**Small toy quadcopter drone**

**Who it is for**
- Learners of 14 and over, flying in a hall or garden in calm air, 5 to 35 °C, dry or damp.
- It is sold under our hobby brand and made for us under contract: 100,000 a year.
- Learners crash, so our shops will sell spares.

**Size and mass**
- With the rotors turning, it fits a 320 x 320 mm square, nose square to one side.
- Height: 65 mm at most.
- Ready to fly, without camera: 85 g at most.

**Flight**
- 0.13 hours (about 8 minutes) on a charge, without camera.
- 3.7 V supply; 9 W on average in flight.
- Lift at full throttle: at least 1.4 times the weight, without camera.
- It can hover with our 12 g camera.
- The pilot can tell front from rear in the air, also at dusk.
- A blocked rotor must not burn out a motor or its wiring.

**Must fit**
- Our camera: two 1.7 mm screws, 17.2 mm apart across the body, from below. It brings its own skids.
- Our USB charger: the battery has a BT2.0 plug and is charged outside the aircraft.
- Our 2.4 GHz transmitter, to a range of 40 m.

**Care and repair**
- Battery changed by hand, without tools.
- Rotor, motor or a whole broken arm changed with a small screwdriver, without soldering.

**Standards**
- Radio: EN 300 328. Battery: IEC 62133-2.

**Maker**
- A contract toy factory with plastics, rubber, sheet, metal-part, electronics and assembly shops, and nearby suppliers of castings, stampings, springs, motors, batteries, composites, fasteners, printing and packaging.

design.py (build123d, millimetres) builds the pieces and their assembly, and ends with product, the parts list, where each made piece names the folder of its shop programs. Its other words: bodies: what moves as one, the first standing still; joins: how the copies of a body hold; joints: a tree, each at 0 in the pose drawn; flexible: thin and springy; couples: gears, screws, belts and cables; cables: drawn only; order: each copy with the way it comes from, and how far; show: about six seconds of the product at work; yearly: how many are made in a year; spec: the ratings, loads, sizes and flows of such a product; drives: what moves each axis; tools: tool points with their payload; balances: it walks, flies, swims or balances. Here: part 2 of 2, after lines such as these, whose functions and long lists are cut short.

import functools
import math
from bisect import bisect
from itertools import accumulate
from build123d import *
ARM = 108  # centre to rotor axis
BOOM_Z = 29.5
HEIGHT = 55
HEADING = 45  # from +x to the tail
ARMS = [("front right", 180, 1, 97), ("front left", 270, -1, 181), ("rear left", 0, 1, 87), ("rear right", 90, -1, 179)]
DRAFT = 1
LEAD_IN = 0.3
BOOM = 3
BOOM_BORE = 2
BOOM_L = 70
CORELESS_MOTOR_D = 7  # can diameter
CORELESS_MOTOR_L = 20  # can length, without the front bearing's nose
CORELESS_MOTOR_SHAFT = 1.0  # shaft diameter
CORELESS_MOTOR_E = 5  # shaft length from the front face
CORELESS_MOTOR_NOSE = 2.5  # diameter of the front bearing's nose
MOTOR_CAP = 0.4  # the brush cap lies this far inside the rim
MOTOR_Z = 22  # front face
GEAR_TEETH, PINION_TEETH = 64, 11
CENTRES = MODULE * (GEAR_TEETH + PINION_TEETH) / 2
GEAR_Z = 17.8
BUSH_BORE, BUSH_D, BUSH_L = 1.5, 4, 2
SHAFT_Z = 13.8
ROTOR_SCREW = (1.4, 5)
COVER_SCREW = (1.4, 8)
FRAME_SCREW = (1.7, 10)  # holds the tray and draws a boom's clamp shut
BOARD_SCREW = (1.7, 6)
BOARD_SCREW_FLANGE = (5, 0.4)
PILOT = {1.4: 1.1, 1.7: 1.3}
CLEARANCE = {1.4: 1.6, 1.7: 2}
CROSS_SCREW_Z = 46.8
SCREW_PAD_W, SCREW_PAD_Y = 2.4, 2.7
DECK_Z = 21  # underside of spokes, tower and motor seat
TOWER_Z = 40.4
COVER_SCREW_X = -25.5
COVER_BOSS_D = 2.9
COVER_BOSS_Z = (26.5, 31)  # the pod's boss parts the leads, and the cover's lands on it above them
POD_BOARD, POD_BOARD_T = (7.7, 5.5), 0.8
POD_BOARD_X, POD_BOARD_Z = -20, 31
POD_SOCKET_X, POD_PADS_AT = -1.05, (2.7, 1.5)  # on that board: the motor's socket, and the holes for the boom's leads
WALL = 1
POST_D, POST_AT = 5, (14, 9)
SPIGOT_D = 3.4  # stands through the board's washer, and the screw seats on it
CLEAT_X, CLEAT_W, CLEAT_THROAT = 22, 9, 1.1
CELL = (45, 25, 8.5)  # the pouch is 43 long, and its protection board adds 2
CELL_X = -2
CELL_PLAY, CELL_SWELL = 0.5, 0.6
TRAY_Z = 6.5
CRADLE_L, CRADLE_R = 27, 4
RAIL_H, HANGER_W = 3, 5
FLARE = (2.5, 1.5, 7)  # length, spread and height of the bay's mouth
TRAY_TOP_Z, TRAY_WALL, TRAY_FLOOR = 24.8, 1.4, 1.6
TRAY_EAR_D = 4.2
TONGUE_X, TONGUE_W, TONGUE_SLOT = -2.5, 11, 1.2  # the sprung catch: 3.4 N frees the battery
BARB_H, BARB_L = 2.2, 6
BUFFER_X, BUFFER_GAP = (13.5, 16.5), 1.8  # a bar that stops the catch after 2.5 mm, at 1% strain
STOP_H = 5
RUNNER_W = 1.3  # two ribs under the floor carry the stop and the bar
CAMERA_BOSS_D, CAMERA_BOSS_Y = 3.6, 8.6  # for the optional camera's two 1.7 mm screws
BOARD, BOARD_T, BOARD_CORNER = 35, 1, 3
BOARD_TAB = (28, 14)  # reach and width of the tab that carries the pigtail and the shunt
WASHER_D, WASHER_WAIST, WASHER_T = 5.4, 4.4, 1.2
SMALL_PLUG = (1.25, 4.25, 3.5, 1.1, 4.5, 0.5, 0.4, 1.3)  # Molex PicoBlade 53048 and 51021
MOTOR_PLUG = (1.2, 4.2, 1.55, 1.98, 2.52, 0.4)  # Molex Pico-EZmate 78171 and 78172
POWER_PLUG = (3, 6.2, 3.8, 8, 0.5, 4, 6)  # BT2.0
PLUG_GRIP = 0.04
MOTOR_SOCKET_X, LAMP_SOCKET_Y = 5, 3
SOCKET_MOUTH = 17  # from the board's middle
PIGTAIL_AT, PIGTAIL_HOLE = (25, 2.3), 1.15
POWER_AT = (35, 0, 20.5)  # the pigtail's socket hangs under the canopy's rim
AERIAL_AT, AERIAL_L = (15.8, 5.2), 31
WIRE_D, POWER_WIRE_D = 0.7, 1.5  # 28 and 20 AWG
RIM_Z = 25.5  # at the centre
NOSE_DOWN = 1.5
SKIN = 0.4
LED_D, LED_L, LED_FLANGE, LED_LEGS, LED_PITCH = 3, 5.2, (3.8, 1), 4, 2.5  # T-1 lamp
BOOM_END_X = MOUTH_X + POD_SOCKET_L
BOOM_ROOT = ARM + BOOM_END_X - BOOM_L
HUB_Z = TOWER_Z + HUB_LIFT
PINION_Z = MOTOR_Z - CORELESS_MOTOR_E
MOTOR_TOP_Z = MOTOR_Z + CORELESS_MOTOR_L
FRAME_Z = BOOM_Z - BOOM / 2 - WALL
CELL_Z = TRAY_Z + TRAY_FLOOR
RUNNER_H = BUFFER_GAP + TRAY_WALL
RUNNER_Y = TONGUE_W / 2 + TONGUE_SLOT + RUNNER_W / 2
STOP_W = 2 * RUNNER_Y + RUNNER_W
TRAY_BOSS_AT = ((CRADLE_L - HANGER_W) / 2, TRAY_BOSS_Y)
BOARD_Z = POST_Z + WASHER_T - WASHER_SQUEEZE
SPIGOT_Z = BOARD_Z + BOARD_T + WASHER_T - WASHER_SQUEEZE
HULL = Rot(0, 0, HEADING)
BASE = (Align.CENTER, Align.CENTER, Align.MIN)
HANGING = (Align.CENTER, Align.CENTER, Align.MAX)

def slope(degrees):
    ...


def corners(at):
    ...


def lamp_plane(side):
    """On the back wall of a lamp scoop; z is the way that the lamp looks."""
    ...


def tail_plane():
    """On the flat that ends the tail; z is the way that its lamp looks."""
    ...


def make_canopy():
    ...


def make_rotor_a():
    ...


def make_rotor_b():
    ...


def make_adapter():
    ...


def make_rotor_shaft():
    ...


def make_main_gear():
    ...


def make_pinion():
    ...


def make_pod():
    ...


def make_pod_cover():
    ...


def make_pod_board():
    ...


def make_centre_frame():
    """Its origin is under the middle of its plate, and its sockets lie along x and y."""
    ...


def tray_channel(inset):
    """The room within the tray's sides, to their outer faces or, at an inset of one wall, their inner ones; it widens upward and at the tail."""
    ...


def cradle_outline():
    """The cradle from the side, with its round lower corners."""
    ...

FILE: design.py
def make_battery_tray():
    """Its origin is under its floor, below the middle of the frame."""
    high, window, floor_x = TRAY_TOP_Z - TRAY_Z, CRADLE_L / 2 - HANGER_W, CRADLE_L / 2 - CRADLE_R
    front, stop = (CELL_X + end * (CELL[0] / 2 + CELL_PLAY) for end in (-1, 1))
    with BuildPart() as tray:
        extrude(cradle_outline(), CELL[1], both=True)
        with BuildSketch(Plane.XZ):  # lips that flare the bay's mouth
            with Locations((CRADLE_L / 2, CRADLE_R)):
                Trapezoid(2 * FLARE[0], FLARE[2], 90 - 3 * DRAFT, align=(Align.CENTER, Align.MIN))
        extrude(amount=CELL[1], both=True)
        with BuildSketch(Plane.XZ) as opening:  # leaves a rail and two hangers a side
            Polygon(*[(end * (window + (z - RAIL_H) * slope(DRAFT)), z) for end, z in ((-1, RAIL_H), (1, RAIL_H), (1, high), (-1, high))], align=None)
            fillet(opening.vertices().group_by(Axis.Y)[0], CRADLE_R - WALL)
        extrude(amount=CELL[1], both=True, mode=Mode.SUBTRACT)
        add(tray_channel(0), mode=Mode.INTERSECT)
        add(tray_channel(TRAY_WALL), mode=Mode.SUBTRACT)
        with BuildSketch() as floor:  # the floor, with an arm for the stop and, between two slots, the sprung catch
            for start, end, wide in ((-floor_x, floor_x, CELL[1] + 2 * CELL_PLAY + TRAY_WALL), (front - TRAY_FLOOR, BUFFER_X[1], STOP_W), (0, stop + BARB_L, TONGUE_W)):
                with Locations((start, 0)):
                    Rectangle(end - start, wide, align=(Align.MIN, Align.CENTER))
            fillet([v for v in floor.vertices() if abs(v.Y) < CELL[1] / 2 and abs(v.X) < CRADLE_L / 2], 2)
            with Locations((TONGUE_X + CELL[0] / 2, 0)), GridLocations(0, TONGUE_W + TONGUE_SLOT, 1, 2):
                SlotOverall(CELL[0], TONGUE_SLOT, mode=Mode.SUBTRACT)
        extrude(amount=TRAY_FLOOR)
        with BuildPart():  # two runners under the floor
            with BuildSketch():
                with Locations((BUFFER_X[1], 0)), GridLocations(0, 2 * RUNNER_Y, 1, 2):
                    Rectangle(BUFFER_X[1] - front, RUNNER_W, align=(Align.MAX, Align.CENTER))
            extrude(amount=RUNNER_H, dir=(0, 0, -1), taper=DRAFT)
            with BuildSketch(Plane.XZ):
                Polygon((front + 1, 0), (-CRADLE_L / 2, -RUNNER_H), (stop, -RUNNER_H), (stop, 0), align=None)
            extrude(amount=STOP_W, both=True, mode=Mode.INTERSECT)
        with Locations((BUFFER_X[0], 0, -BUFFER_GAP)):  # the bar under the catch
            Box(BUFFER_X[1] - BUFFER_X[0] - 0.2, 2 * RUNNER_Y, TRAY_WALL, align=(Align.MIN, Align.CENTER, Align.MAX))
        with Locations((0, CAMERA_BOSS_Y, -RUNNER_H), (0, -CAMERA_BOSS_Y, -RUNNER_H)):  # blind bosses, so that no screw reaches the battery
            Cone(CAMERA_BOSS_D / 2 - RUNNER_H * slope(DRAFT), CAMERA_BOSS_D / 2, RUNNER_H, align=BASE)
            Cylinder(PILOT[BOARD_SCREW[0]] / 2, RUNNER_H + TRAY_FLOOR - WALL, align=BASE, mode=Mode.SUBTRACT)
        with BuildSketch(Plane.XY.offset(TRAY_FLOOR)):  # the stop before the battery
            with Locations((front - TRAY_FLOOR / 2, 0)):
                Rectangle(TRAY_FLOOR, STOP_W)
        extrude(amount=STOP_H, taper=DRAFT)
        with BuildSketch(Plane.XZ):  # the barb behind it
            Polygon((stop, TRAY_FLOOR), (stop + BARB_L, TRAY_FLOOR), (stop + 1, TRAY_FLOOR + BARB_H), (stop + 0.05, TRAY_FLOOR + BARB_H), align=None)
        extrude(amount=TONGUE_W / 2, both=True)
        with BuildSketch(Plane.XY.offset(high - TRAY_WALL)):  # ears
            for x, y in corners(TRAY_BOSS_AT):
                inner = math.copysign(CELL[1] / 2 + CELL_PLAY + TRAY_WALL / 2, y)
                with Locations((x, y)):
                    Circle(TRAY_EAR_D / 2)
                with Locations((x, (y + inner) / 2)):
                    Rectangle(TRAY_EAR_D, abs(y - inner))
        extrude(amount=TRAY_WALL)
        with Locations(*corners(TRAY_BOSS_AT)):
            Hole(CLEARANCE[FRAME_SCREW[0]] / 2)
    return tray.part


def make_board_washer():
    """A soft spool: its waist lines a hole in the board, with a flange on each face. Its origin is on the board's underside."""
    with BuildPart() as washer:
        with Locations((0, 0, -WASHER_T), (0, 0, BOARD_T)):
            Cylinder(WASHER_D / 2, WASHER_T, align=BASE)
        chamfer([e for rim in (0, -1) for e in washer.edges().group_by(Axis.Z)[rim]], LEAD_IN)
        Cylinder(WASHER_WAIST / 2, BOARD_T, align=BASE)
        Hole(SPIGOT_D / 2)
    return washer.part


def socket_place(kind, bearing, along, mouth=SOCKET_MOUTH):
    """A socket's origin on the board; its leads leave along its own x, at the board's edge."""
    return Rot(0, 0, bearing) * Pos(mouth - kind[4], along, BOARD_T)


def arm_side(bearing):
    """Whether an arm is at the tail (1) or the nose (-1), and on which side of the hull."""
    turn = math.radians(bearing - HEADING)
    return round(math.copysign(1, math.cos(turn))), round(math.copysign(1, math.sin(turn)))


MOTOR_SOCKETS = [socket_place(MOTOR_PLUG, 90 * side, -side * end * MOTOR_SOCKET_X) for end, side in (arm_side(arm[1]) for arm in ARMS)]
LAMP_SOCKETS = [*[socket_place(SMALL_PLUG, 180, -side * LAMP_SOCKET_Y) for side in (1, -1)], socket_place(SMALL_PLUG, 0, -LAMP_SOCKET_Y)]  # the last is the tail's


def board_outline():
    with BuildSketch() as outline:
        RectangleRounded(BOARD, BOARD, BOARD_CORNER)
        Rectangle(*BOARD_TAB, align=(Align.MIN, Align.CENTER))
        fillet(outline.vertices().filter_by_position(Axis.Y, -BOARD_TAB[1] / 2, BOARD_TAB[1] / 2), 1)
    return outline.sketch


def make_flight_board():
    with BuildPart() as board:
        extrude(board_outline(), BOARD_T)
        with Locations(*corners(POST_AT)):
            Hole(WASHER_WAIST / 2)
        with Locations(*[(place * Pos(0, side * SMALL_PLUG[0] / 2)).position for place in LAMP_SOCKETS for side in (1, -1)]):
            Hole(SMALL_PLUG[5] / 2)
        with Locations(*[(PIGTAIL_AT[0], side * PIGTAIL_AT[1]) for side in (1, -1)]):
            Hole(PIGTAIL_HOLE / 2)
    return board.part


# ---------------------------------------------------------------- Bought parts
def make_boom():
    with BuildPart() as boom:
        with BuildSketch(Plane.YZ):
            RectangleRounded(BOOM, BOOM, 0.3)
            Circle(BOOM_BORE / 2, mode=Mode.SUBTRACT)
        extrude(amount=BOOM_L)
    return boom.part


def make_coreless_motor_can():
    with BuildPart() as can:
        with Locations((0, 0, -CORELESS_MOTOR_L / 2)):
            Cylinder(CORELESS_MOTOR_D / 2, CORELESS_MOTOR_L)
        fillet(can.edges().group_by(Axis.Z)[-1], 0.4)  # drawn can: rounded at the front, rolled over the plastic cap at the rear
        with Locations((0, 0, 0.2)):
            Cylinder(CORELESS_MOTOR_NOSE / 2, 0.6)
        with Locations((0, 0, -CORELESS_MOTOR_L)):
            Cylinder(CORELESS_MOTOR_D / 2 - 0.5, 0.8, mode=Mode.SUBTRACT)  # the rear cap lies 0.4 inside the rim
        with PolarLocations(CORELESS_MOTOR_D * 0.3, 3, 90):
            Hole(0.35, 0.6)  # vent dimples
        with Locations((0, 0, 0.5)):
            Hole(CORELESS_MOTOR_SHAFT / 2 + 0.03, CORELESS_MOTOR_L - 1.5)
    return can.part


def make_coreless_motor_shaft():
    with BuildPart() as shaft:
        with Locations((0, 0, CORELESS_MOTOR_E)):
            Cylinder(CORELESS_MOTOR_SHAFT / 2, CORELESS_MOTOR_E + CORELESS_MOTOR_L - 3, align=(Align.CENTER, Align.CENTER, Align.MAX))
        chamfer(shaft.edges().group_by(Axis.Z)[-1], 0.1)
    return shaft.part


def make_bush():
    with BuildPart() as bush:
        Cylinder(BUSH_D / 2, BUSH_L, align=BASE)
        Hole(BUSH_BORE / 2)
        chamfer(bush.edges().filter_by(GeomType.CIRCLE), 0.15)
    return bush.part


def make_battery():
    with BuildPart() as cell:
        Box(*CELL, align=BASE)
        fillet(cell.edges().filter_by(Axis.X), 2)
        chamfer(cell.faces().sort_by(Axis.X)[0].edges(), 0.5)
    return cell.part


def make_led():
    with BuildPart() as led:
        Cylinder(LED_D / 2, LED_L, align=BASE)
        fillet(led.edges().group_by(Axis.Z)[-1], LED_D / 2 - 0.05)
        Cylinder(LED_FLANGE[0] / 2, LED_FLANGE[1], align=BASE)
        with GridLocations(LED_PITCH, 0, 2, 1):
            Box(0.5, 0.5, LED_LEGS, align=HANGING)
    return led.part


def make_small_socket():
    pitch, wide, high, behind, before, hole, wall, _ = SMALL_PLUG
    with BuildPart() as part:
        with Locations((-behind, 0, 0)):
            Box(behind + before, wide, high, align=(Align.MIN, Align.CENTER, Align.MIN))
        with Locations((before, 0, high / 2)):
            Box(before * 0.65, wide - 2 * wall, high - 2 * wall, align=(Align.MAX, Align.CENTER, Align.CENTER), mode=Mode.SUBTRACT)
        with Locations((before, 0, high)):  # keyway
            Box(before * 0.65, pitch, wall, align=(Align.MAX, Align.CENTER, Align.MAX), mode=Mode.SUBTRACT)
        with GridLocations(0, pitch, 1, 2):
            Cylinder(hole * 0.4, BOARD_T + 1, align=HANGING)
    return part.part


def make_small_plug():
    pitch, wide, high, _, before, _, wall, proud = SMALL_PLUG
    with BuildPart() as part:
        with Locations((before * 0.35, 0, high / 2)):
            Box(before * 0.65 + proud, wide - 2 * wall + PLUG_GRIP, high - 2 * wall, align=(Align.MIN, Align.CENTER, Align.CENTER))
        with Locations((before * 0.35, 0, high)):  # key
            Box(before * 0.65 + proud, pitch - 0.1, wall, align=(Align.MIN, Align.CENTER, Align.MAX))
        with Locations((before + proud, 0, high / 2)):  # grip
            Box(proud / 2, wide, high - 2 * wall, align=(Align.MAX, Align.CENTER, Align.CENTER))
    return part.part


def motor_plug_body(grip, play):
    """The plug lies in its socket as in a tray; its neck, where the leads leave, keys it."""
    pitch, wide, high, behind, before, wall = MOTOR_PLUG
    with BuildPart() as part:
        with BuildSketch(Plane.XY.offset(wall)):
            with Locations(((before - behind) / 2, 0)):
                Rectangle(behind + before - 2 * wall - play, wide - 2 * wall + grip)
            Rectangle(before, 2 * pitch - play, align=(Align.MIN, Align.CENTER))
        extrude(amount=high - wall)
    return part.part


def make_motor_socket():
    _, wide, high, behind, before, _ = MOTOR_PLUG
    with BuildPart() as socket:
        with Locations((-behind, 0, 0)):
            Box(behind + before, wide, high, align=(Align.MIN, Align.CENTER, Align.MIN))
        add(motor_plug_body(0, 0), mode=Mode.SUBTRACT)
    return socket.part


def make_motor_plug():
    return motor_plug_body(PLUG_GRIP, 0.1)


def power_outline(x, inset):
    """Across the battery's connector; two bevelled corners key it."""
    with BuildSketch(Plane.YZ.offset(x)) as outline:
        Rectangle(POWER_PLUG[1] - 2 * inset, POWER_PLUG[2] - 2 * inset)
        chamfer(outline.vertices().group_by(Axis.Y)[-1], 1.2 - inset * 0.6)
    return outline.sketch


def make_power_socket():
    _, _, _, long, wall, enters, _ = POWER_PLUG
    with BuildPart() as socket:
        extrude(power_outline(0, 0), long, dir=(1, 0, 0))
        extrude(power_outline(long, wall), enters, dir=(-1, 0, 0), mode=Mode.SUBTRACT)
    return socket.part


def make_power_plug():
    _, _, _, long, wall, enters, proud = POWER_PLUG
    with BuildPart() as plug:
        extrude(power_outline(long, 0), proud, dir=(1, 0, 0))
        extrude(power_outline(long, wall - PLUG_GRIP / 2), enters, dir=(-1, 0, 0))
    return plug.part


def tapping_screw(d, length):
    head_r, head_h = 0.95 * d, 0.83 * d
    with BuildPart() as screw:
        with BuildSketch(Plane.XZ):
            Polygon((0, -length), (0.1 * d, -length), (d / 2, 0.8 * d - length), (d / 2, 0), (head_r, 0), (head_r, head_h), (0, head_h), align=None)
        revolve(axis=Axis.Z)
        fillet(screw.edges().group_by(Axis.Z)[-1], head_h / 2)
        with BuildSketch(Plane.XY.offset(head_h)):  # cross recess
            Rectangle(head_r, 0.2 * d)
            Rectangle(0.2 * d, head_r)
        extrude(amount=-head_h * 0.6, mode=Mode.SUBTRACT)
    return screw.part


def make_rotor_screw():
    return tapping_screw(*ROTOR_SCREW)


def make_cover_screw():
    return tapping_screw(*COVER_SCREW)


def make_frame_screw():
    return tapping_screw(*FRAME_SCREW)


def make_board_screw():
    with BuildPart() as screw:
        add(tapping_screw(*BOARD_SCREW))
        Cylinder(BOARD_SCREW_FLANGE[0] / 2, BOARD_SCREW_FLANGE[1], align=BASE)
    return screw.part


# ---------------------------------------------------------------- Places
ON_BOARD = HULL * Pos(0, 0, BOARD_Z)
CANOPY = HULL * Pos(0, 0, RIM_Z) * Rot(0, -NOSE_DOWN, 0)
PODS = [Rot(0, 0, bearing) * Pos(ARM, 0) for _, bearing, _, _ in ARMS]
MOTORS = [pod * Pos(-CENTRES, 0, MOTOR_Z) * Rot(180, 0, 0) for pod in PODS]
POD_BOARDS = [pod * Pos(POD_BOARD_X, 0, POD_BOARD_Z) for pod in PODS]
ARM_SOCKETS = [ON_BOARD * place for place in MOTOR_SOCKETS]
POD_SOCKETS = [place * Pos(POD_SOCKET_X, 0, POD_BOARD_T) for place in POD_BOARDS]
POWER = HULL * Pos(*POWER_AT)
SPINDLES = [Pos(pod.position) * Rot(0, 0, arm[3]) for pod, arm in zip(PODS, ARMS)]
LAMPS = [CANOPY * plane.location * Pos(0, 0, -SKIN - LED_FLANGE[1]) for plane in (lamp_plane(1), lamp_plane(-1), tail_plane())]

# ---------------------------------------------------------------- Leads
def stop(place, point, way):
    """A point on a lead, and its direction there, from a place's own axes."""
    at = (place * Pos(*point)).position
    return ["airframe", [round(v, 2) for v in at], [round(v, 3) for v in ((place * Pos(Vector(point) + Vector(way).normalized())).position - at)]]


def motor_plug_end(socket, pin):
    """Where a lead goes into a motor plug; pin is 1 for plus and -1 for minus."""
    return stop(socket, (MOTOR_PLUG[4], -pin * MOTOR_PLUG[0] / 2, MOTOR_PLUG[2] / 2), (-1, 0, 0))


def motor_lead(k, pin):
    """From the brush cap, down inside the hood to the plug in the pod."""
    cap, bend, y = MOTOR_TOP_Z - MOTOR_CAP, 3.1 * WIRE_D, -pin * MOTOR_PLUG[0] / 2
    drop_x, plug_z = POD_BOARD_X + POD_SOCKET_X + MOTOR_PLUG[4] + bend, POD_BOARD_Z + POD_BOARD_T + MOTOR_PLUG[2] / 2
    return [stop(PODS[k], (drop_x + 2 * bend, 2 * y, cap), (0, 0, 1)),
            stop(PODS[k], (drop_x + bend, 2 * y, cap + bend), (-1, 0, 0)),
            stop(PODS[k], (drop_x, 2 * y, cap), (0, 0, -1)),
            stop(PODS[k], (drop_x, y, plug_z + bend), (0, 0, -1)),
            motor_plug_end(POD_SOCKETS[k], pin)]


def boom_lead(k, pin):
    """From the pod's board, past the screw boss, through the boom with half a twist, out under the flight board and up to the plug."""
    end, side = arm_side(ARMS[k][1])
    pod, socket, bend = PODS[k], ARM_SOCKETS[k], 3.2 * WIRE_D
    beside, apart = COVER_BOSS_D / 2 + WIRE_D * 0.6, pin * WIRE_D * 0.6
    out, loop = MOTOR_PLUG[4] + 1, (BOARD_Z + BOARD_T + MOTOR_PLUG[2] / 2 - BOOM_Z) / 2
    lane, pad_x, pad_y = -pin * MOTOR_PLUG[0] / 2, POD_BOARD_X + POD_PADS_AT[0], -pin * POD_PADS_AT[1]
    turn, sweep = end * side, 3.9 * WIRE_D
    radius = sweep - turn * apart
    return [stop(pod, (pad_x, pad_y, POD_BOARD_Z), (0, 0, -1)),
            stop(pod, (pad_x - bend, pad_y, POD_BOARD_Z - bend), (-1, 0, 0)),
            stop(pod, (COVER_SCREW_X + 0.2, -pin * beside, BOOM_Z), (-1, 0, 0)),
            *[stop(pod, (BOOM_END_X - 0.5 - step * BOOM_L / 4, -apart * math.cos(step * math.pi / 4), BOOM_Z + apart * math.sin(step * math.pi / 4)), (-1, 0, 0))
              for step in range(4)],
            *[stop(pod, (BOOM_ROOT - WALL - ARM - radius * math.sin(a), turn * (sweep - radius * math.cos(a)), BOOM_Z), (-math.cos(a), turn * math.sin(a), 0))
              for a in (math.radians(step * (180 - HEADING) / 2) for step in range(3))],
            stop(socket, (out, lane, MOTOR_PLUG[2] / 2 - 2 * loop), (1, 0, 0)),
            stop(socket, (out + loop, lane, MOTOR_PLUG[2] / 2 - loop), (0, 0, 1)),
            stop(socket, (out, lane, MOTOR_PLUG[2] / 2), (-1, 0, 0)),
            motor_plug_end(socket, pin)]


def lamp_lead(k, pin):
    """From a leg of the LED to its plug, by a loop in the nose that lets the canopy be lifted off."""
    side = (1, -1)[k]
    apart = -pin * SMALL_PLUG[0] / 2
    return [stop(LAMPS[k], (-pin * LED_PITCH / 2, 0, -LED_LEGS), (0, 0, -1)),
            stop(HULL, (-24.5 + apart * side, side * 8, 29.5), (0, -side, 0)),
            stop(HULL, (-29, side * LAMP_SOCKET_Y - apart, 29.5), (-1, 0, 0)),
            stop(HULL, (-34, side * LAMP_SOCKET_Y - apart, 29.5), (-1, 0, 0)),
            stop(HULL, (-38, side * LAMP_SOCKET_Y - apart, 33.9), (0, 0, 1)),
            stop(HULL, (-34, side * LAMP_SOCKET_Y - apart, BOARD_Z + BOARD_T + SMALL_PLUG[2] / 2), (1, 0, 0)),
            stop(ON_BOARD * LAMP_SOCKETS[k], (SMALL_PLUG[4] + SMALL_PLUG[7], apart, SMALL_PLUG[2] / 2), (-1, 0, 0))]


def tail_lead(pin):
    """From the tail's LED forward to its plug, by a bow over the board's tab that lets the canopy be lifted off."""
    apart = -pin * SMALL_PLUG[0] / 2
    return [stop(LAMPS[2], (-pin * LED_PITCH / 2, 0, -LED_LEGS), (0, 0, -1)),
            stop(HULL, (34, 4 + apart, BOARD_Z + BOARD_T + SMALL_PLUG[2] / 2), (-1, 0, 0)),
            stop(ON_BOARD * LAMP_SOCKETS[2], (SMALL_PLUG[4] + SMALL_PLUG[7], apart, SMALL_PLUG[2] / 2), (-1, 0, 0))]


def pigtail(pin):
    """From the board's tab, by a bend that leaves the board free on its washers, through the frame's cleat and aft to the battery's socket."""
    x, y, top = PIGTAIL_AT[0], pin * PIGTAIL_AT[1], FRAME_Z + WALL
    lean = 2 * math.atan2(x - CLEAT_X, BOARD_Z - top)
    return [stop(HULL, (x, y, BOARD_Z), (0, 0, -1)),
            stop(HULL, ((x + CLEAT_X) / 2, y, (BOARD_Z + top) / 2), (-math.sin(lean), 0, -math.cos(lean))),
            stop(HULL, (CLEAT_X, y, top), (0, 0, -1)),
            stop(HULL, (CLEAT_X, y, FRAME_Z), (0, 0, -1)),
            stop(HULL, (CLEAT_X + FRAME_Z - POWER_AT[2], y, POWER_AT[2]), (1, 0, 0)),
            stop(POWER, (0, pin * POWER_PLUG[0] / 2, 0), (1, 0, 0))]


def battery_lead(pin):
    """From the cell's tail end, round in a flat loop under the canopy's tail and back to its plug."""
    y, end = pin * POWER_PLUG[0] / 2, POWER_PLUG[3] + POWER_PLUG[6]
    loop = 3.2 * POWER_WIRE_D + POWER_PLUG[0] / 2
    return [stop(HULL, (CELL_X + CELL[0] / 2, loop - y, CELL_Z + CELL[2] / 2), (1, 0, 0)),
            stop(POWER, (end, 2 * loop - y, 0), (1, 0, 0)),
            stop(POWER, (end + loop - y, loop, 0), (0, -1, 0)),
            stop(POWER, (end, y, 0), (-1, 0, 0))]


def aerial():
    """A quarter wave of wire, up from its pad and forward under the canopy."""
    (x, y), high, bend = AERIAL_AT, 6, 3.2 * WIRE_D
    return [stop(ON_BOARD, (x, y, BOARD_T), (0, 0, 1)), stop(ON_BOARD, (x, y, BOARD_T + high - bend), (0, 0, 1)),
            stop(ON_BOARD, (x - bend, y, BOARD_T + high), (-1, 0, 0)), stop(ON_BOARD, (x + high - AERIAL_L, y, BOARD_T + high), (-1, 0, 0))]


if __name__ == "__main__":
    canopy, centre_frame, battery_tray, flight_board, board_washer = make_canopy(), make_centre_frame(), make_battery_tray(), make_flight_board(), make_board_washer()
    drive_pod, pod_cover, rotor_a, rotor_b = make_pod(), make_pod_cover(), make_rotor_a(), make_rotor_b()
    adapter, rotor_shaft, main_gear, pinion = make_adapter(), make_rotor_shaft(), make_main_gear(), make_pinion()
    motor_can, motor_shaft = make_coreless_motor_can(), make_coreless_motor_shaft()
    boom, bush, battery, led = make_boom(), make_bush(), make_battery(), make_led()
    small_socket, small_plug, power_socket, power_plug = make_small_socket(), make_small_plug(), make_power_socket(), make_power_plug()
    pod_board, motor_socket, motor_plug = make_pod_board(), make_motor_socket(), make_motor_plug()
    rotor_screw, cover_screw, frame_screw, board_screw = make_rotor_screw(), make_cover_screw(), make_frame_screw(), make_board_screw()
    assembly = Compound(children=[
        Pos(0, 0, FRAME_Z) * centre_frame,  # Centre frame-1
        HULL * Pos(0, 0, TRAY_Z) * battery_tray,  # Battery tray-1
        HULL * Pos(CELL_X, 0, CELL_Z) * battery,  # Battery-1
        CANOPY * canopy,  # Canopy-1
        *[place * led for place in LAMPS[:2]],  # LED
        LAMPS[2] * led,  # Tail LED-1
        ON_BOARD * flight_board,  # Flight board-1
        *[ON_BOARD * Pos(x, y) * board_washer for x, y in corners(POST_AT)],  # Board washer
        *[HULL * Pos(x, y, SPIGOT_Z) * board_screw for x, y in corners(POST_AT)],  # Board screw
        *[HULL * Pos(x, y, TRAY_TOP_Z - TRAY_WALL) * Rot(180, 0, 0) * frame_screw for x, y in corners(TRAY_BOSS_AT)],  # Frame screw
        *[ON_BOARD * place * small_socket for place in LAMP_SOCKETS],  # Lead socket
        *[ON_BOARD * place * small_plug for place in LAMP_SOCKETS],  # Lead plug
        *[place * pod_board for place in POD_BOARDS],  # Pod board
        *[place * motor_socket for place in ARM_SOCKETS + POD_SOCKETS],  # Motor socket
        *[place * motor_plug for place in ARM_SOCKETS + POD_SOCKETS],  # Motor plug
        POWER * power_socket,  # Battery socket-1
        POWER * power_plug,  # Battery plug-1
        *[pod * Pos(BOOM_END_X - BOOM_L, 0, BOOM_Z) * boom for pod in PODS],  # Boom
        *[pod * drive_pod for pod in PODS[:2]],  # Red pod
        *[pod * drive_pod for pod in PODS[2:]],  # Black pod
        *[pod * pod_cover for pod in PODS[:2]],  # Red pod cover
        *[pod * pod_cover for pod in PODS[2:]],  # Black pod cover
        *[pod * Pos(COVER_SCREW_X, 0, COVER_BOSS_Z[0]) * Rot(180, 0, 0) * cover_screw for pod in PODS],  # Cover screw
        *[pod * Pos(0, 0, z) * bush for z in (DECK_Z, TOWER_Z - BUSH_L) for pod in PODS],  # Bush
        *[place * motor_can for place in MOTORS[1::2]],  # Motor can
        *[place * motor_shaft for place in MOTORS[1::2]],  # Motor shaft
        *[place * motor_can for place in MOTORS[::2]],  # Reverse motor can
        *[place * motor_shaft for place in MOTORS[::2]],  # Reverse motor shaft
        *[pod * Pos(-CENTRES, 0, PINION_Z) * pinion for pod in PODS],  # Pinion
        *[pod * Pos(0, 0, GEAR_Z) * main_gear for pod in PODS],  # Main gear
        *[place * Pos(0, 0, SHAFT_Z) * rotor_shaft for place in SPINDLES],  # Rotor shaft
        *[place * Pos(0, 0, TOWER_Z) * adapter for place in SPINDLES],  # Rotor adapter
        SPINDLES[0] * Pos(0, 0, HUB_Z) * rotor_a,  # Red rotor A-1
        SPINDLES[1] * Pos(0, 0, HUB_Z) * rotor_b,  # Red rotor B-1
        SPINDLES[2] * Pos(0, 0, HUB_Z) * rotor_a,  # Black rotor A-1
        SPINDLES[3] * Pos(0, 0, HUB_Z) * rotor_b,  # Black rotor B-1
        *[place * Pos(0, SCREW_PAD_Y, CROSS_SCREW_Z) * Rot(-90, 0, 0) * rotor_screw for place in SPINDLES],  # Rotor screw
    ])

# The brushes are set for one way round, as seen on the shaft's end; the reverse motors drive the A rotors.
MOTOR = "coreless motor 7 x 20, shaft 1, 3.7 V, 48000 rpm, clockwise"
REVERSE_MOTOR = "coreless motor 7 x 20, shaft 1, 3.7 V, 48000 rpm, anticlockwise"
RATIO = GEAR_TEETH / PINION_TEETH
FOUR = range(1, 5)
NAMES = [arm[0] for arm in ARMS]
POD_COPIES = ["Red pod-1", "Red pod-2", "Black pod-1", "Black pod-2"]
COVER_COPIES = ["Red pod cover-1", "Red pod cover-2", "Black pod cover-1", "Black pod cover-2"]
ROTOR_COPIES = ["Red rotor A-1", "Red rotor B-1", "Black rotor A-1", "Black rotor B-1"]
CAN_COPIES = ["Reverse motor can-1", "Motor can-1", "Reverse motor can-2", "Motor can-2"]
SHAFT_COPIES = [copy.replace("can", "shaft") for copy in CAN_COPIES]
UP, DOWN = [0, 0, 1], [0, 0, -1]


def way(place, direction):
    return stop(place, (0, 0, 0), direction)[2]


def spot(place):
    return [round(v, 2) for v in place.position]


def copies(name, numbers=FOUR):
    return [f"{name}-{n}" for n in numbers]


def arm_steps(k):
    """A boom comes with its leads through it, their plug at one end and the pod's board at the other; they pass the sockets by the slits."""
    n = k + 1
    return [{"group": f"motor {n}", "steps": [{"put": [CAN_COPIES[k], SHAFT_COPIES[k]]}, {"put": [f"Pinion-{n}"], "from": DOWN, "travel": 8}]},
            {"group": f"spindle {n}", "steps": [{"put": [f"Main gear-{n}"]}, {"put": [f"Rotor shaft-{n}"], "from": UP, "travel": 10}]},
            {"group": f"pod board {n}", "steps": [{"put": [f"Pod board-{n}"]}, {"put": [f"Motor socket-{n + 4}"], "from": UP, "travel": 3}]},
            {"group": f"arm {n}", "steps": [{"put": [POD_COPIES[k]]},
                                            {"put": [f"Bush-{n}"], "from": DOWN, "travel": 25},
                                            {"put": [f"Bush-{n + 4}"], "from": UP, "travel": 5},
                                            {"put": [f"Boom-{n}"], "from": way(PODS[k], (-1, 0, 0)), "travel": 15},
                                            {"put": [f"@pod board {n}"], "from": UP, "travel": 12},
                                            {"put": [f"@motor {n}"], "from": UP, "travel": 28},
                                            {"put": [f"Motor plug-{n + 4}"], "from": UP, "travel": 12},
                                            {"put": [f"@spindle {n}"], "from": DOWN, "travel": 48},
                                            {"put": [f"Rotor adapter-{n}"], "from": UP, "travel": 8},
                                            {"put": [COVER_COPIES[k]], "from": UP, "travel": 15},
                                            {"put": [f"Cover screw-{n}"], "from": DOWN, "travel": 12}]},
            {"put": [f"@arm {n}"], "from": way(PODS[k], (1, 0, 0)), "travel": 18}]


product = {
    "name": "Toy quadcopter with geared rotors",
    "yearly": 100000,
    "pieces": {
        "Centre frame": {"folder": "centre_frame", "material": "ABS", "finish": "black plastic"},
        "Battery tray": {"folder": "battery_tray", "material": "ABS", "finish": "white plastic"},
        "Canopy": {"folder": "canopy", "material": "PVC", "finish": "#1c2228 plastic", "flexible": True},
        "Flight board": {"folder": "flight_board", "material": "FR4", "finish": "green"},
        "Pod board": {"folder": "pod_board", "material": "FR4", "finish": "green"},
        "Board washer": {"folder": "board_washer", "material": "silicone", "finish": "grey rubber"},
        "Red pod": {"folder": "pod", "material": "PA6", "finish": "#b8221e plastic"},
        "Black pod": {"folder": "pod", "material": "PA6", "finish": "#1c2228 plastic"},
        "Red pod cover": {"folder": "pod_cover", "material": "PA6", "finish": "#b8221e plastic"},
        "Black pod cover": {"folder": "pod_cover", "material": "PA6", "finish": "#1c2228 plastic"},
        "Red rotor A": {"folder": "rotor_a", "material": "PP", "finish": "#dc241a plastic"},
        "Red rotor B": {"folder": "rotor_b", "material": "PP", "finish": "#dc241a plastic"},
        "Black rotor A": {"folder": "rotor_a", "material": "PP", "finish": "#1c2228 plastic"},
        "Black rotor B": {"folder": "rotor_b", "material": "PP", "finish": "#1c2228 plastic"},
        "Rotor adapter": {"folder": "adapter", "material": "acetal (POM)", "finish": "white plastic"},
        "Rotor shaft": {"folder": "rotor_shaft", "material": "stainless steel 420", "finish": "stainless steel"},
        "Main gear": {"folder": "main_gear", "material": "acetal (POM)", "finish": "white plastic"},
        "Pinion": {"folder": "pinion", "material": "PA6", "finish": "white plastic"},
        "Boom": {"bought": "pultruded carbon fibre square tube 3 x 3, bore 2, cut to 70", "material": "carbon fibre", "finish": "#39434a plastic", "grams": 0.63},
        "Motor can": {"bought": MOTOR, "material": "steel, nickel plated", "finish": "nickel", "grams": 3.31},
        "Motor shaft": {"bought": MOTOR, "material": "stainless steel", "finish": "steel", "grams": 0.18},
        "Reverse motor can": {"bought": REVERSE_MOTOR, "material": "steel, nickel plated", "finish": "nickel", "grams": 3.31},
        "Reverse motor shaft": {"bought": REVERSE_MOTOR, "material": "stainless steel", "finish": "steel", "grams": 0.18},
        "Bush": {"bought": "sintered bronze bush 1.5 x 4 x 2", "material": "sintered bronze SINT-A50, oil-soaked", "finish": "bronze", "grams": 0.14},
        "Battery": {"bought": "lithium polymer pouch cell 852543, 3.7 V, 500 mAh, 25 C, with protection board and leads", "material": "cell in aluminium foil", "finish": "aluminium", "grams": 14},
        "Battery plug": {"bought": "BT2.0 plug on the battery's lead, 2 gold-plated 1 mm contacts, 9 A, 15 A in bursts", "material": "PA66", "finish": "white plastic", "grams": 0.3},
        "Battery socket": {"bought": "BT2.0 socket on a 20 AWG pigtail, 2 gold-plated 1 mm contacts, 9 A, 15 A in bursts", "material": "PA66", "finish": "white plastic", "grams": 0.3},
        "Motor plug": {"bought": "Molex Pico-EZmate 78172-0002 plug, 2 pins, 1.2 mm, 3 A on 28 AWG", "material": "LCP", "finish": "black plastic", "grams": 0.03},
        "Motor socket": {"bought": "Molex Pico-EZmate 78171-0002 board socket, 2 pins, 1.2 mm, 3 A", "material": "LCP", "finish": "black plastic", "grams": 0.04},
        "Lead plug": {"bought": "Molex PicoBlade 51021-0200 plug, 2 pins, 1.25 mm", "material": "PA66", "finish": "white plastic", "grams": 0.05},
        "Lead socket": {"bought": "Molex PicoBlade 53048-0210 board socket, 2 pins, 1.25 mm", "material": "PA66", "finish": "white plastic", "grams": 0.08},
        "LED": {"bought": "LED 3 mm, white, 3 V 20 mA", "material": "epoxy", "finish": "clear", "grams": 0.12},
        "Tail LED": {"bought": "LED 3 mm, blue, diffused, 3 V 20 mA", "material": "epoxy", "finish": "#2f5fe0 plastic", "grams": 0.12},
        "Rotor screw": {"bought": "TAPPING 1.4x5"},
        "Cover screw": {"bought": "TAPPING 1.4x8"},
        "Frame screw": {"bought": "TAPPING 1.7x10"},
        "Board screw": {"bought": "washer-head screw for plastics, PWA 1.7 x 6, flange 5", "material": "steel", "finish": "zinc steel", "grams": 0.2,
                        "threads": [{"male": True, "d": BOARD_SCREW[0], "pitch": -0.64, "from": [0, 0, 0], "to": [0, 0, -BOARD_SCREW[1]]}]},
    },
    "bodies": {
        "airframe": ["Centre frame-1"],
        **{f"{name} rotor": [copy, f"Rotor screw-{n}", f"Rotor adapter-{n}", f"Rotor shaft-{n}", f"Main gear-{n}"] for n, name, copy in zip(FOUR, NAMES, ROTOR_COPIES)},
        **{f"{name} motor": [shaft, f"Pinion-{n}"] for n, name, shaft in zip(FOUR, NAMES, SHAFT_COPIES)},
    },
    # Boom and board are bonded into the pod with cyanoacrylate, in a jig that keeps the shaft upright. The arm comes off whole at the frame's clamp.
    "joins": [
        *[join for n, pod, can, shaft in zip(FOUR, POD_COPIES, CAN_COPIES, SHAFT_COPIES) for join in (
            [f"Boom-{n}", "Centre frame-1", "clamp"], [f"Boom-{n}", pod, "glue"], [can, pod, "press"],
            [f"Bush-{n}", pod, "press"], [f"Bush-{n + 4}", pod, "press"], [f"Pinion-{n}", shaft, "press"],
            [f"Main gear-{n}", f"Rotor shaft-{n}", "press"], [f"Rotor adapter-{n}", f"Rotor shaft-{n}", "press"],
            [f"Pod board-{n}", pod, "glue"], [f"Motor socket-{n}", "Flight board-1", "solder"], [f"Motor socket-{n + 4}", f"Pod board-{n}", "solder"],
            ["Canopy-1", f"Boom-{n}", "snap"])],
        *[[f"Lead socket-{n}", "Flight board-1", "solder"] for n in (1, 2, 3)],
        *[[f"Lead plug-{n}", f"Lead socket-{n}", "press"] for n in (1, 2, 3)],  # held by a friction lock
        *[[f"Motor plug-{n}", f"Motor socket-{n}", "press"] for n in range(1, 9)],  # held by a friction lock
        ["Battery plug-1", "Battery socket-1", "press"],  # held by its sprung contacts
        ["Battery-1", "Battery tray-1", "snap"], ["LED-1", "Canopy-1", "glue"], ["LED-2", "Canopy-1", "glue"], ["Tail LED-1", "Canopy-1", "glue"],
    ],
    "joints": [
        *[{"name": f"{name} rotor", "type": "hinge", "on": "airframe", "moves": f"{name} rotor", "at": spot(pod * Pos(0, 0, TOWER_Z)), "axis": UP} for name, pod in zip(NAMES, PODS)],
        *[{"name": f"{name} motor", "type": "hinge", "on": "airframe", "moves": f"{name} motor", "at": spot(place), "axis": UP} for name, place in zip(NAMES, MOTORS)],
    ],
    "couples": [{"follows": f"{name} motor", "drive": f"{name} rotor", "ratio": -RATIO, "between": [f"Pinion-{n}", f"Main gear-{n}"]} for n, name in zip(FOUR, NAMES)],
    # A rotor asks 2.3 mN m at 3,650 rpm in a hover and 2.65 with the payload. The motor gives it 2.7 at 0.85 A, and at full throttle
    # 3.7 at 4,700 rpm (5,100 rpm on a full cell), which lifts 1.65 times the weight.
    "drives": [{"joint": f"{name} rotor", "by": [can, shaft], "rated": 0.0027, "peak": 0.0037, "speed": 30000, "brake": False}
               for name, can, shaft in zip(NAMES, CAN_COPIES, SHAFT_COPIES)],
    # The optional camera is screwed to the tray's two bosses, and brings its own skids.
    "tools": [{"on": "Battery tray-1", "at": [0, 0, TRAY_Z - RUNNER_H], "payload_kg": 0.012}],
    "balances": True,

    # VBAT: the cell behind its protection board, 3.7 V, 2.1 A in a hover and 5.2 A at full throttle, by the battery's lead, its plug (9 A)
    # and the pigtail to J1; the return passes the 10 milliohm shunt R12. Pulling the plug, under the canopy's tail, is the hard stop.
    # +3V0: U4 from VBAT, 3 V, 40 mA, for the controller U1, the six-axis sensor U2 and the radio U3, all on the board.
    # Motors, 1.3 A each at full throttle: VBAT, pulsed low by Q1 to Q4 (5.7 A) with flyback diodes, by J2 to J5, two leads through each boom,
    # the pod's board and the motor's own plug. Blocked on a full cell, a motor takes 4.2 V over 1.2 + 0.25 ohm, 2.9 A; its plugs bear 3 A.
    # U1 ramps each start, staggers the four pulses, reads each at R12, and cuts all motors when one takes over 70% of its blocked current,
    # worked out from the throttle and VBAT, for 0.2 s: 1.3 A in a hover and 1.8 A at full throttle on 3.7 V.
    # Lamps, 10 mA each: VBAT through a resistor, switched low by Q5, by J6, J7 and, for the tail, J10, and two leads each.
    # The aerial is soldered to J9, and the optional camera has J8. There are no brakes, encoders or fans.
    "cables": [
        *[{"d": WIRE_D, "finish": f"{colour} plastic", "through": motor_lead(k, pin)}
          for k, arm in enumerate(ARMS) for pin, colour in zip((1, -1), ("white", "black") if arm[2] > 0 else ("red", "blue"))],
        *[{"d": WIRE_D, "finish": f"{colour} plastic", "through": boom_lead(k, pin)} for k in range(4) for pin, colour in ((1, "red"), (-1, "black"))],
        *[{"d": WIRE_D, "finish": f"{colour} plastic", "through": lamp_lead(k, pin)} for k in range(2) for pin, colour in ((1, "red"), (-1, "black"))],
        *[{"d": WIRE_D, "finish": f"{colour} plastic", "through": tail_lead(pin)} for pin, colour in ((1, "red"), (-1, "black"))],
        *[{"d": POWER_WIRE_D, "finish": f"{colour} rubber", "through": lead(pin)} for lead in (battery_lead, pigtail) for pin, colour in ((1, "red"), (-1, "black"))],
        {"d": WIRE_D, "finish": "grey plastic", "through": aerial()},
    ],
    "order": [
        {"put": ["Centre frame-1"]},
        *[step for k in range(4) for step in arm_steps(k)],
        {"put": ["Battery tray-1"], "from": DOWN, "travel": 15},
        {"put": copies("Frame screw"), "from": DOWN, "travel": 25},
        {"group": "board", "steps": [{"put": ["Flight board-1"]}, {"put": copies("Motor socket") + copies("Lead socket", (1, 2, 3)), "from": UP, "travel": 5},
                                     {"put": copies("Board washer"), "from": UP, "travel": 5}]},
        {"put": ["@board"], "from": UP, "travel": 15},
        {"put": copies("Board screw"), "from": UP, "travel": 8},
        {"put": copies("Motor plug"), "from": UP, "travel": 5},
        {"put": ["Battery socket-1"], "from": way(HULL, (1, 0, 0)), "travel": 10},  # it comes on the board's pigtail, which is pressed into the cleat
        # The lamps' plugs come on their leads, and go in just before the canopy is snapped on
        *[{"put": [f"Lead plug-{n}"], "from": way(ON_BOARD * place, (1, 0, 0)), "travel": 5} for n, place in enumerate(LAMP_SOCKETS, 1)],
        {"put": ROTOR_COPIES, "from": UP, "travel": 15},
        *[{"put": [f"Rotor screw-{n}"], "from": way(place, (0, 1, 0)), "travel": 6} for n, place in zip(FOUR, SPINDLES)],
        {"group": "canopy", "steps": [{"put": ["Canopy-1"]}, *[{"put": [f"LED-{n}"], "from": way(place, (0, 0, -1)), "travel": 6} for n, place in enumerate(LAMPS[:2], 1)],
                                      {"put": ["Tail LED-1"], "from": way(LAMPS[2], (0, 0, -1)), "travel": 6}]},
        {"put": ["@canopy"], "from": UP, "travel": 25},
        {"put": ["Battery-1"], "from": way(HULL, (1, 0, 0)), "travel": 50},  # over the catch, which a finger presses down to let it out
        {"put": ["Battery plug-1"], "from": way(HULL, (1, 0, 0)), "travel": 8},
    ],
    "show": [
        {"light": True, "seconds": 0.5},
        *[{"move": {f"{name} rotor": hand * 360 * turn for (name, _, hand, _), turn in zip(ARMS, turns)}, "seconds": seconds, "steady": True}
          for turns, seconds in (((1, 1, 1, 1), 1), ((4, 4, 4, 4), 1.5), ((6, 6, 7, 7), 1), ((8, 9, 10, 9), 1), ((11, 11, 13, 11), 1))],
    ],
    "spec": {"grams": 75, "volts": 3.7, "watts": 9, "run_hours": 0.13, "size": [None, None, HEIGHT]},
}
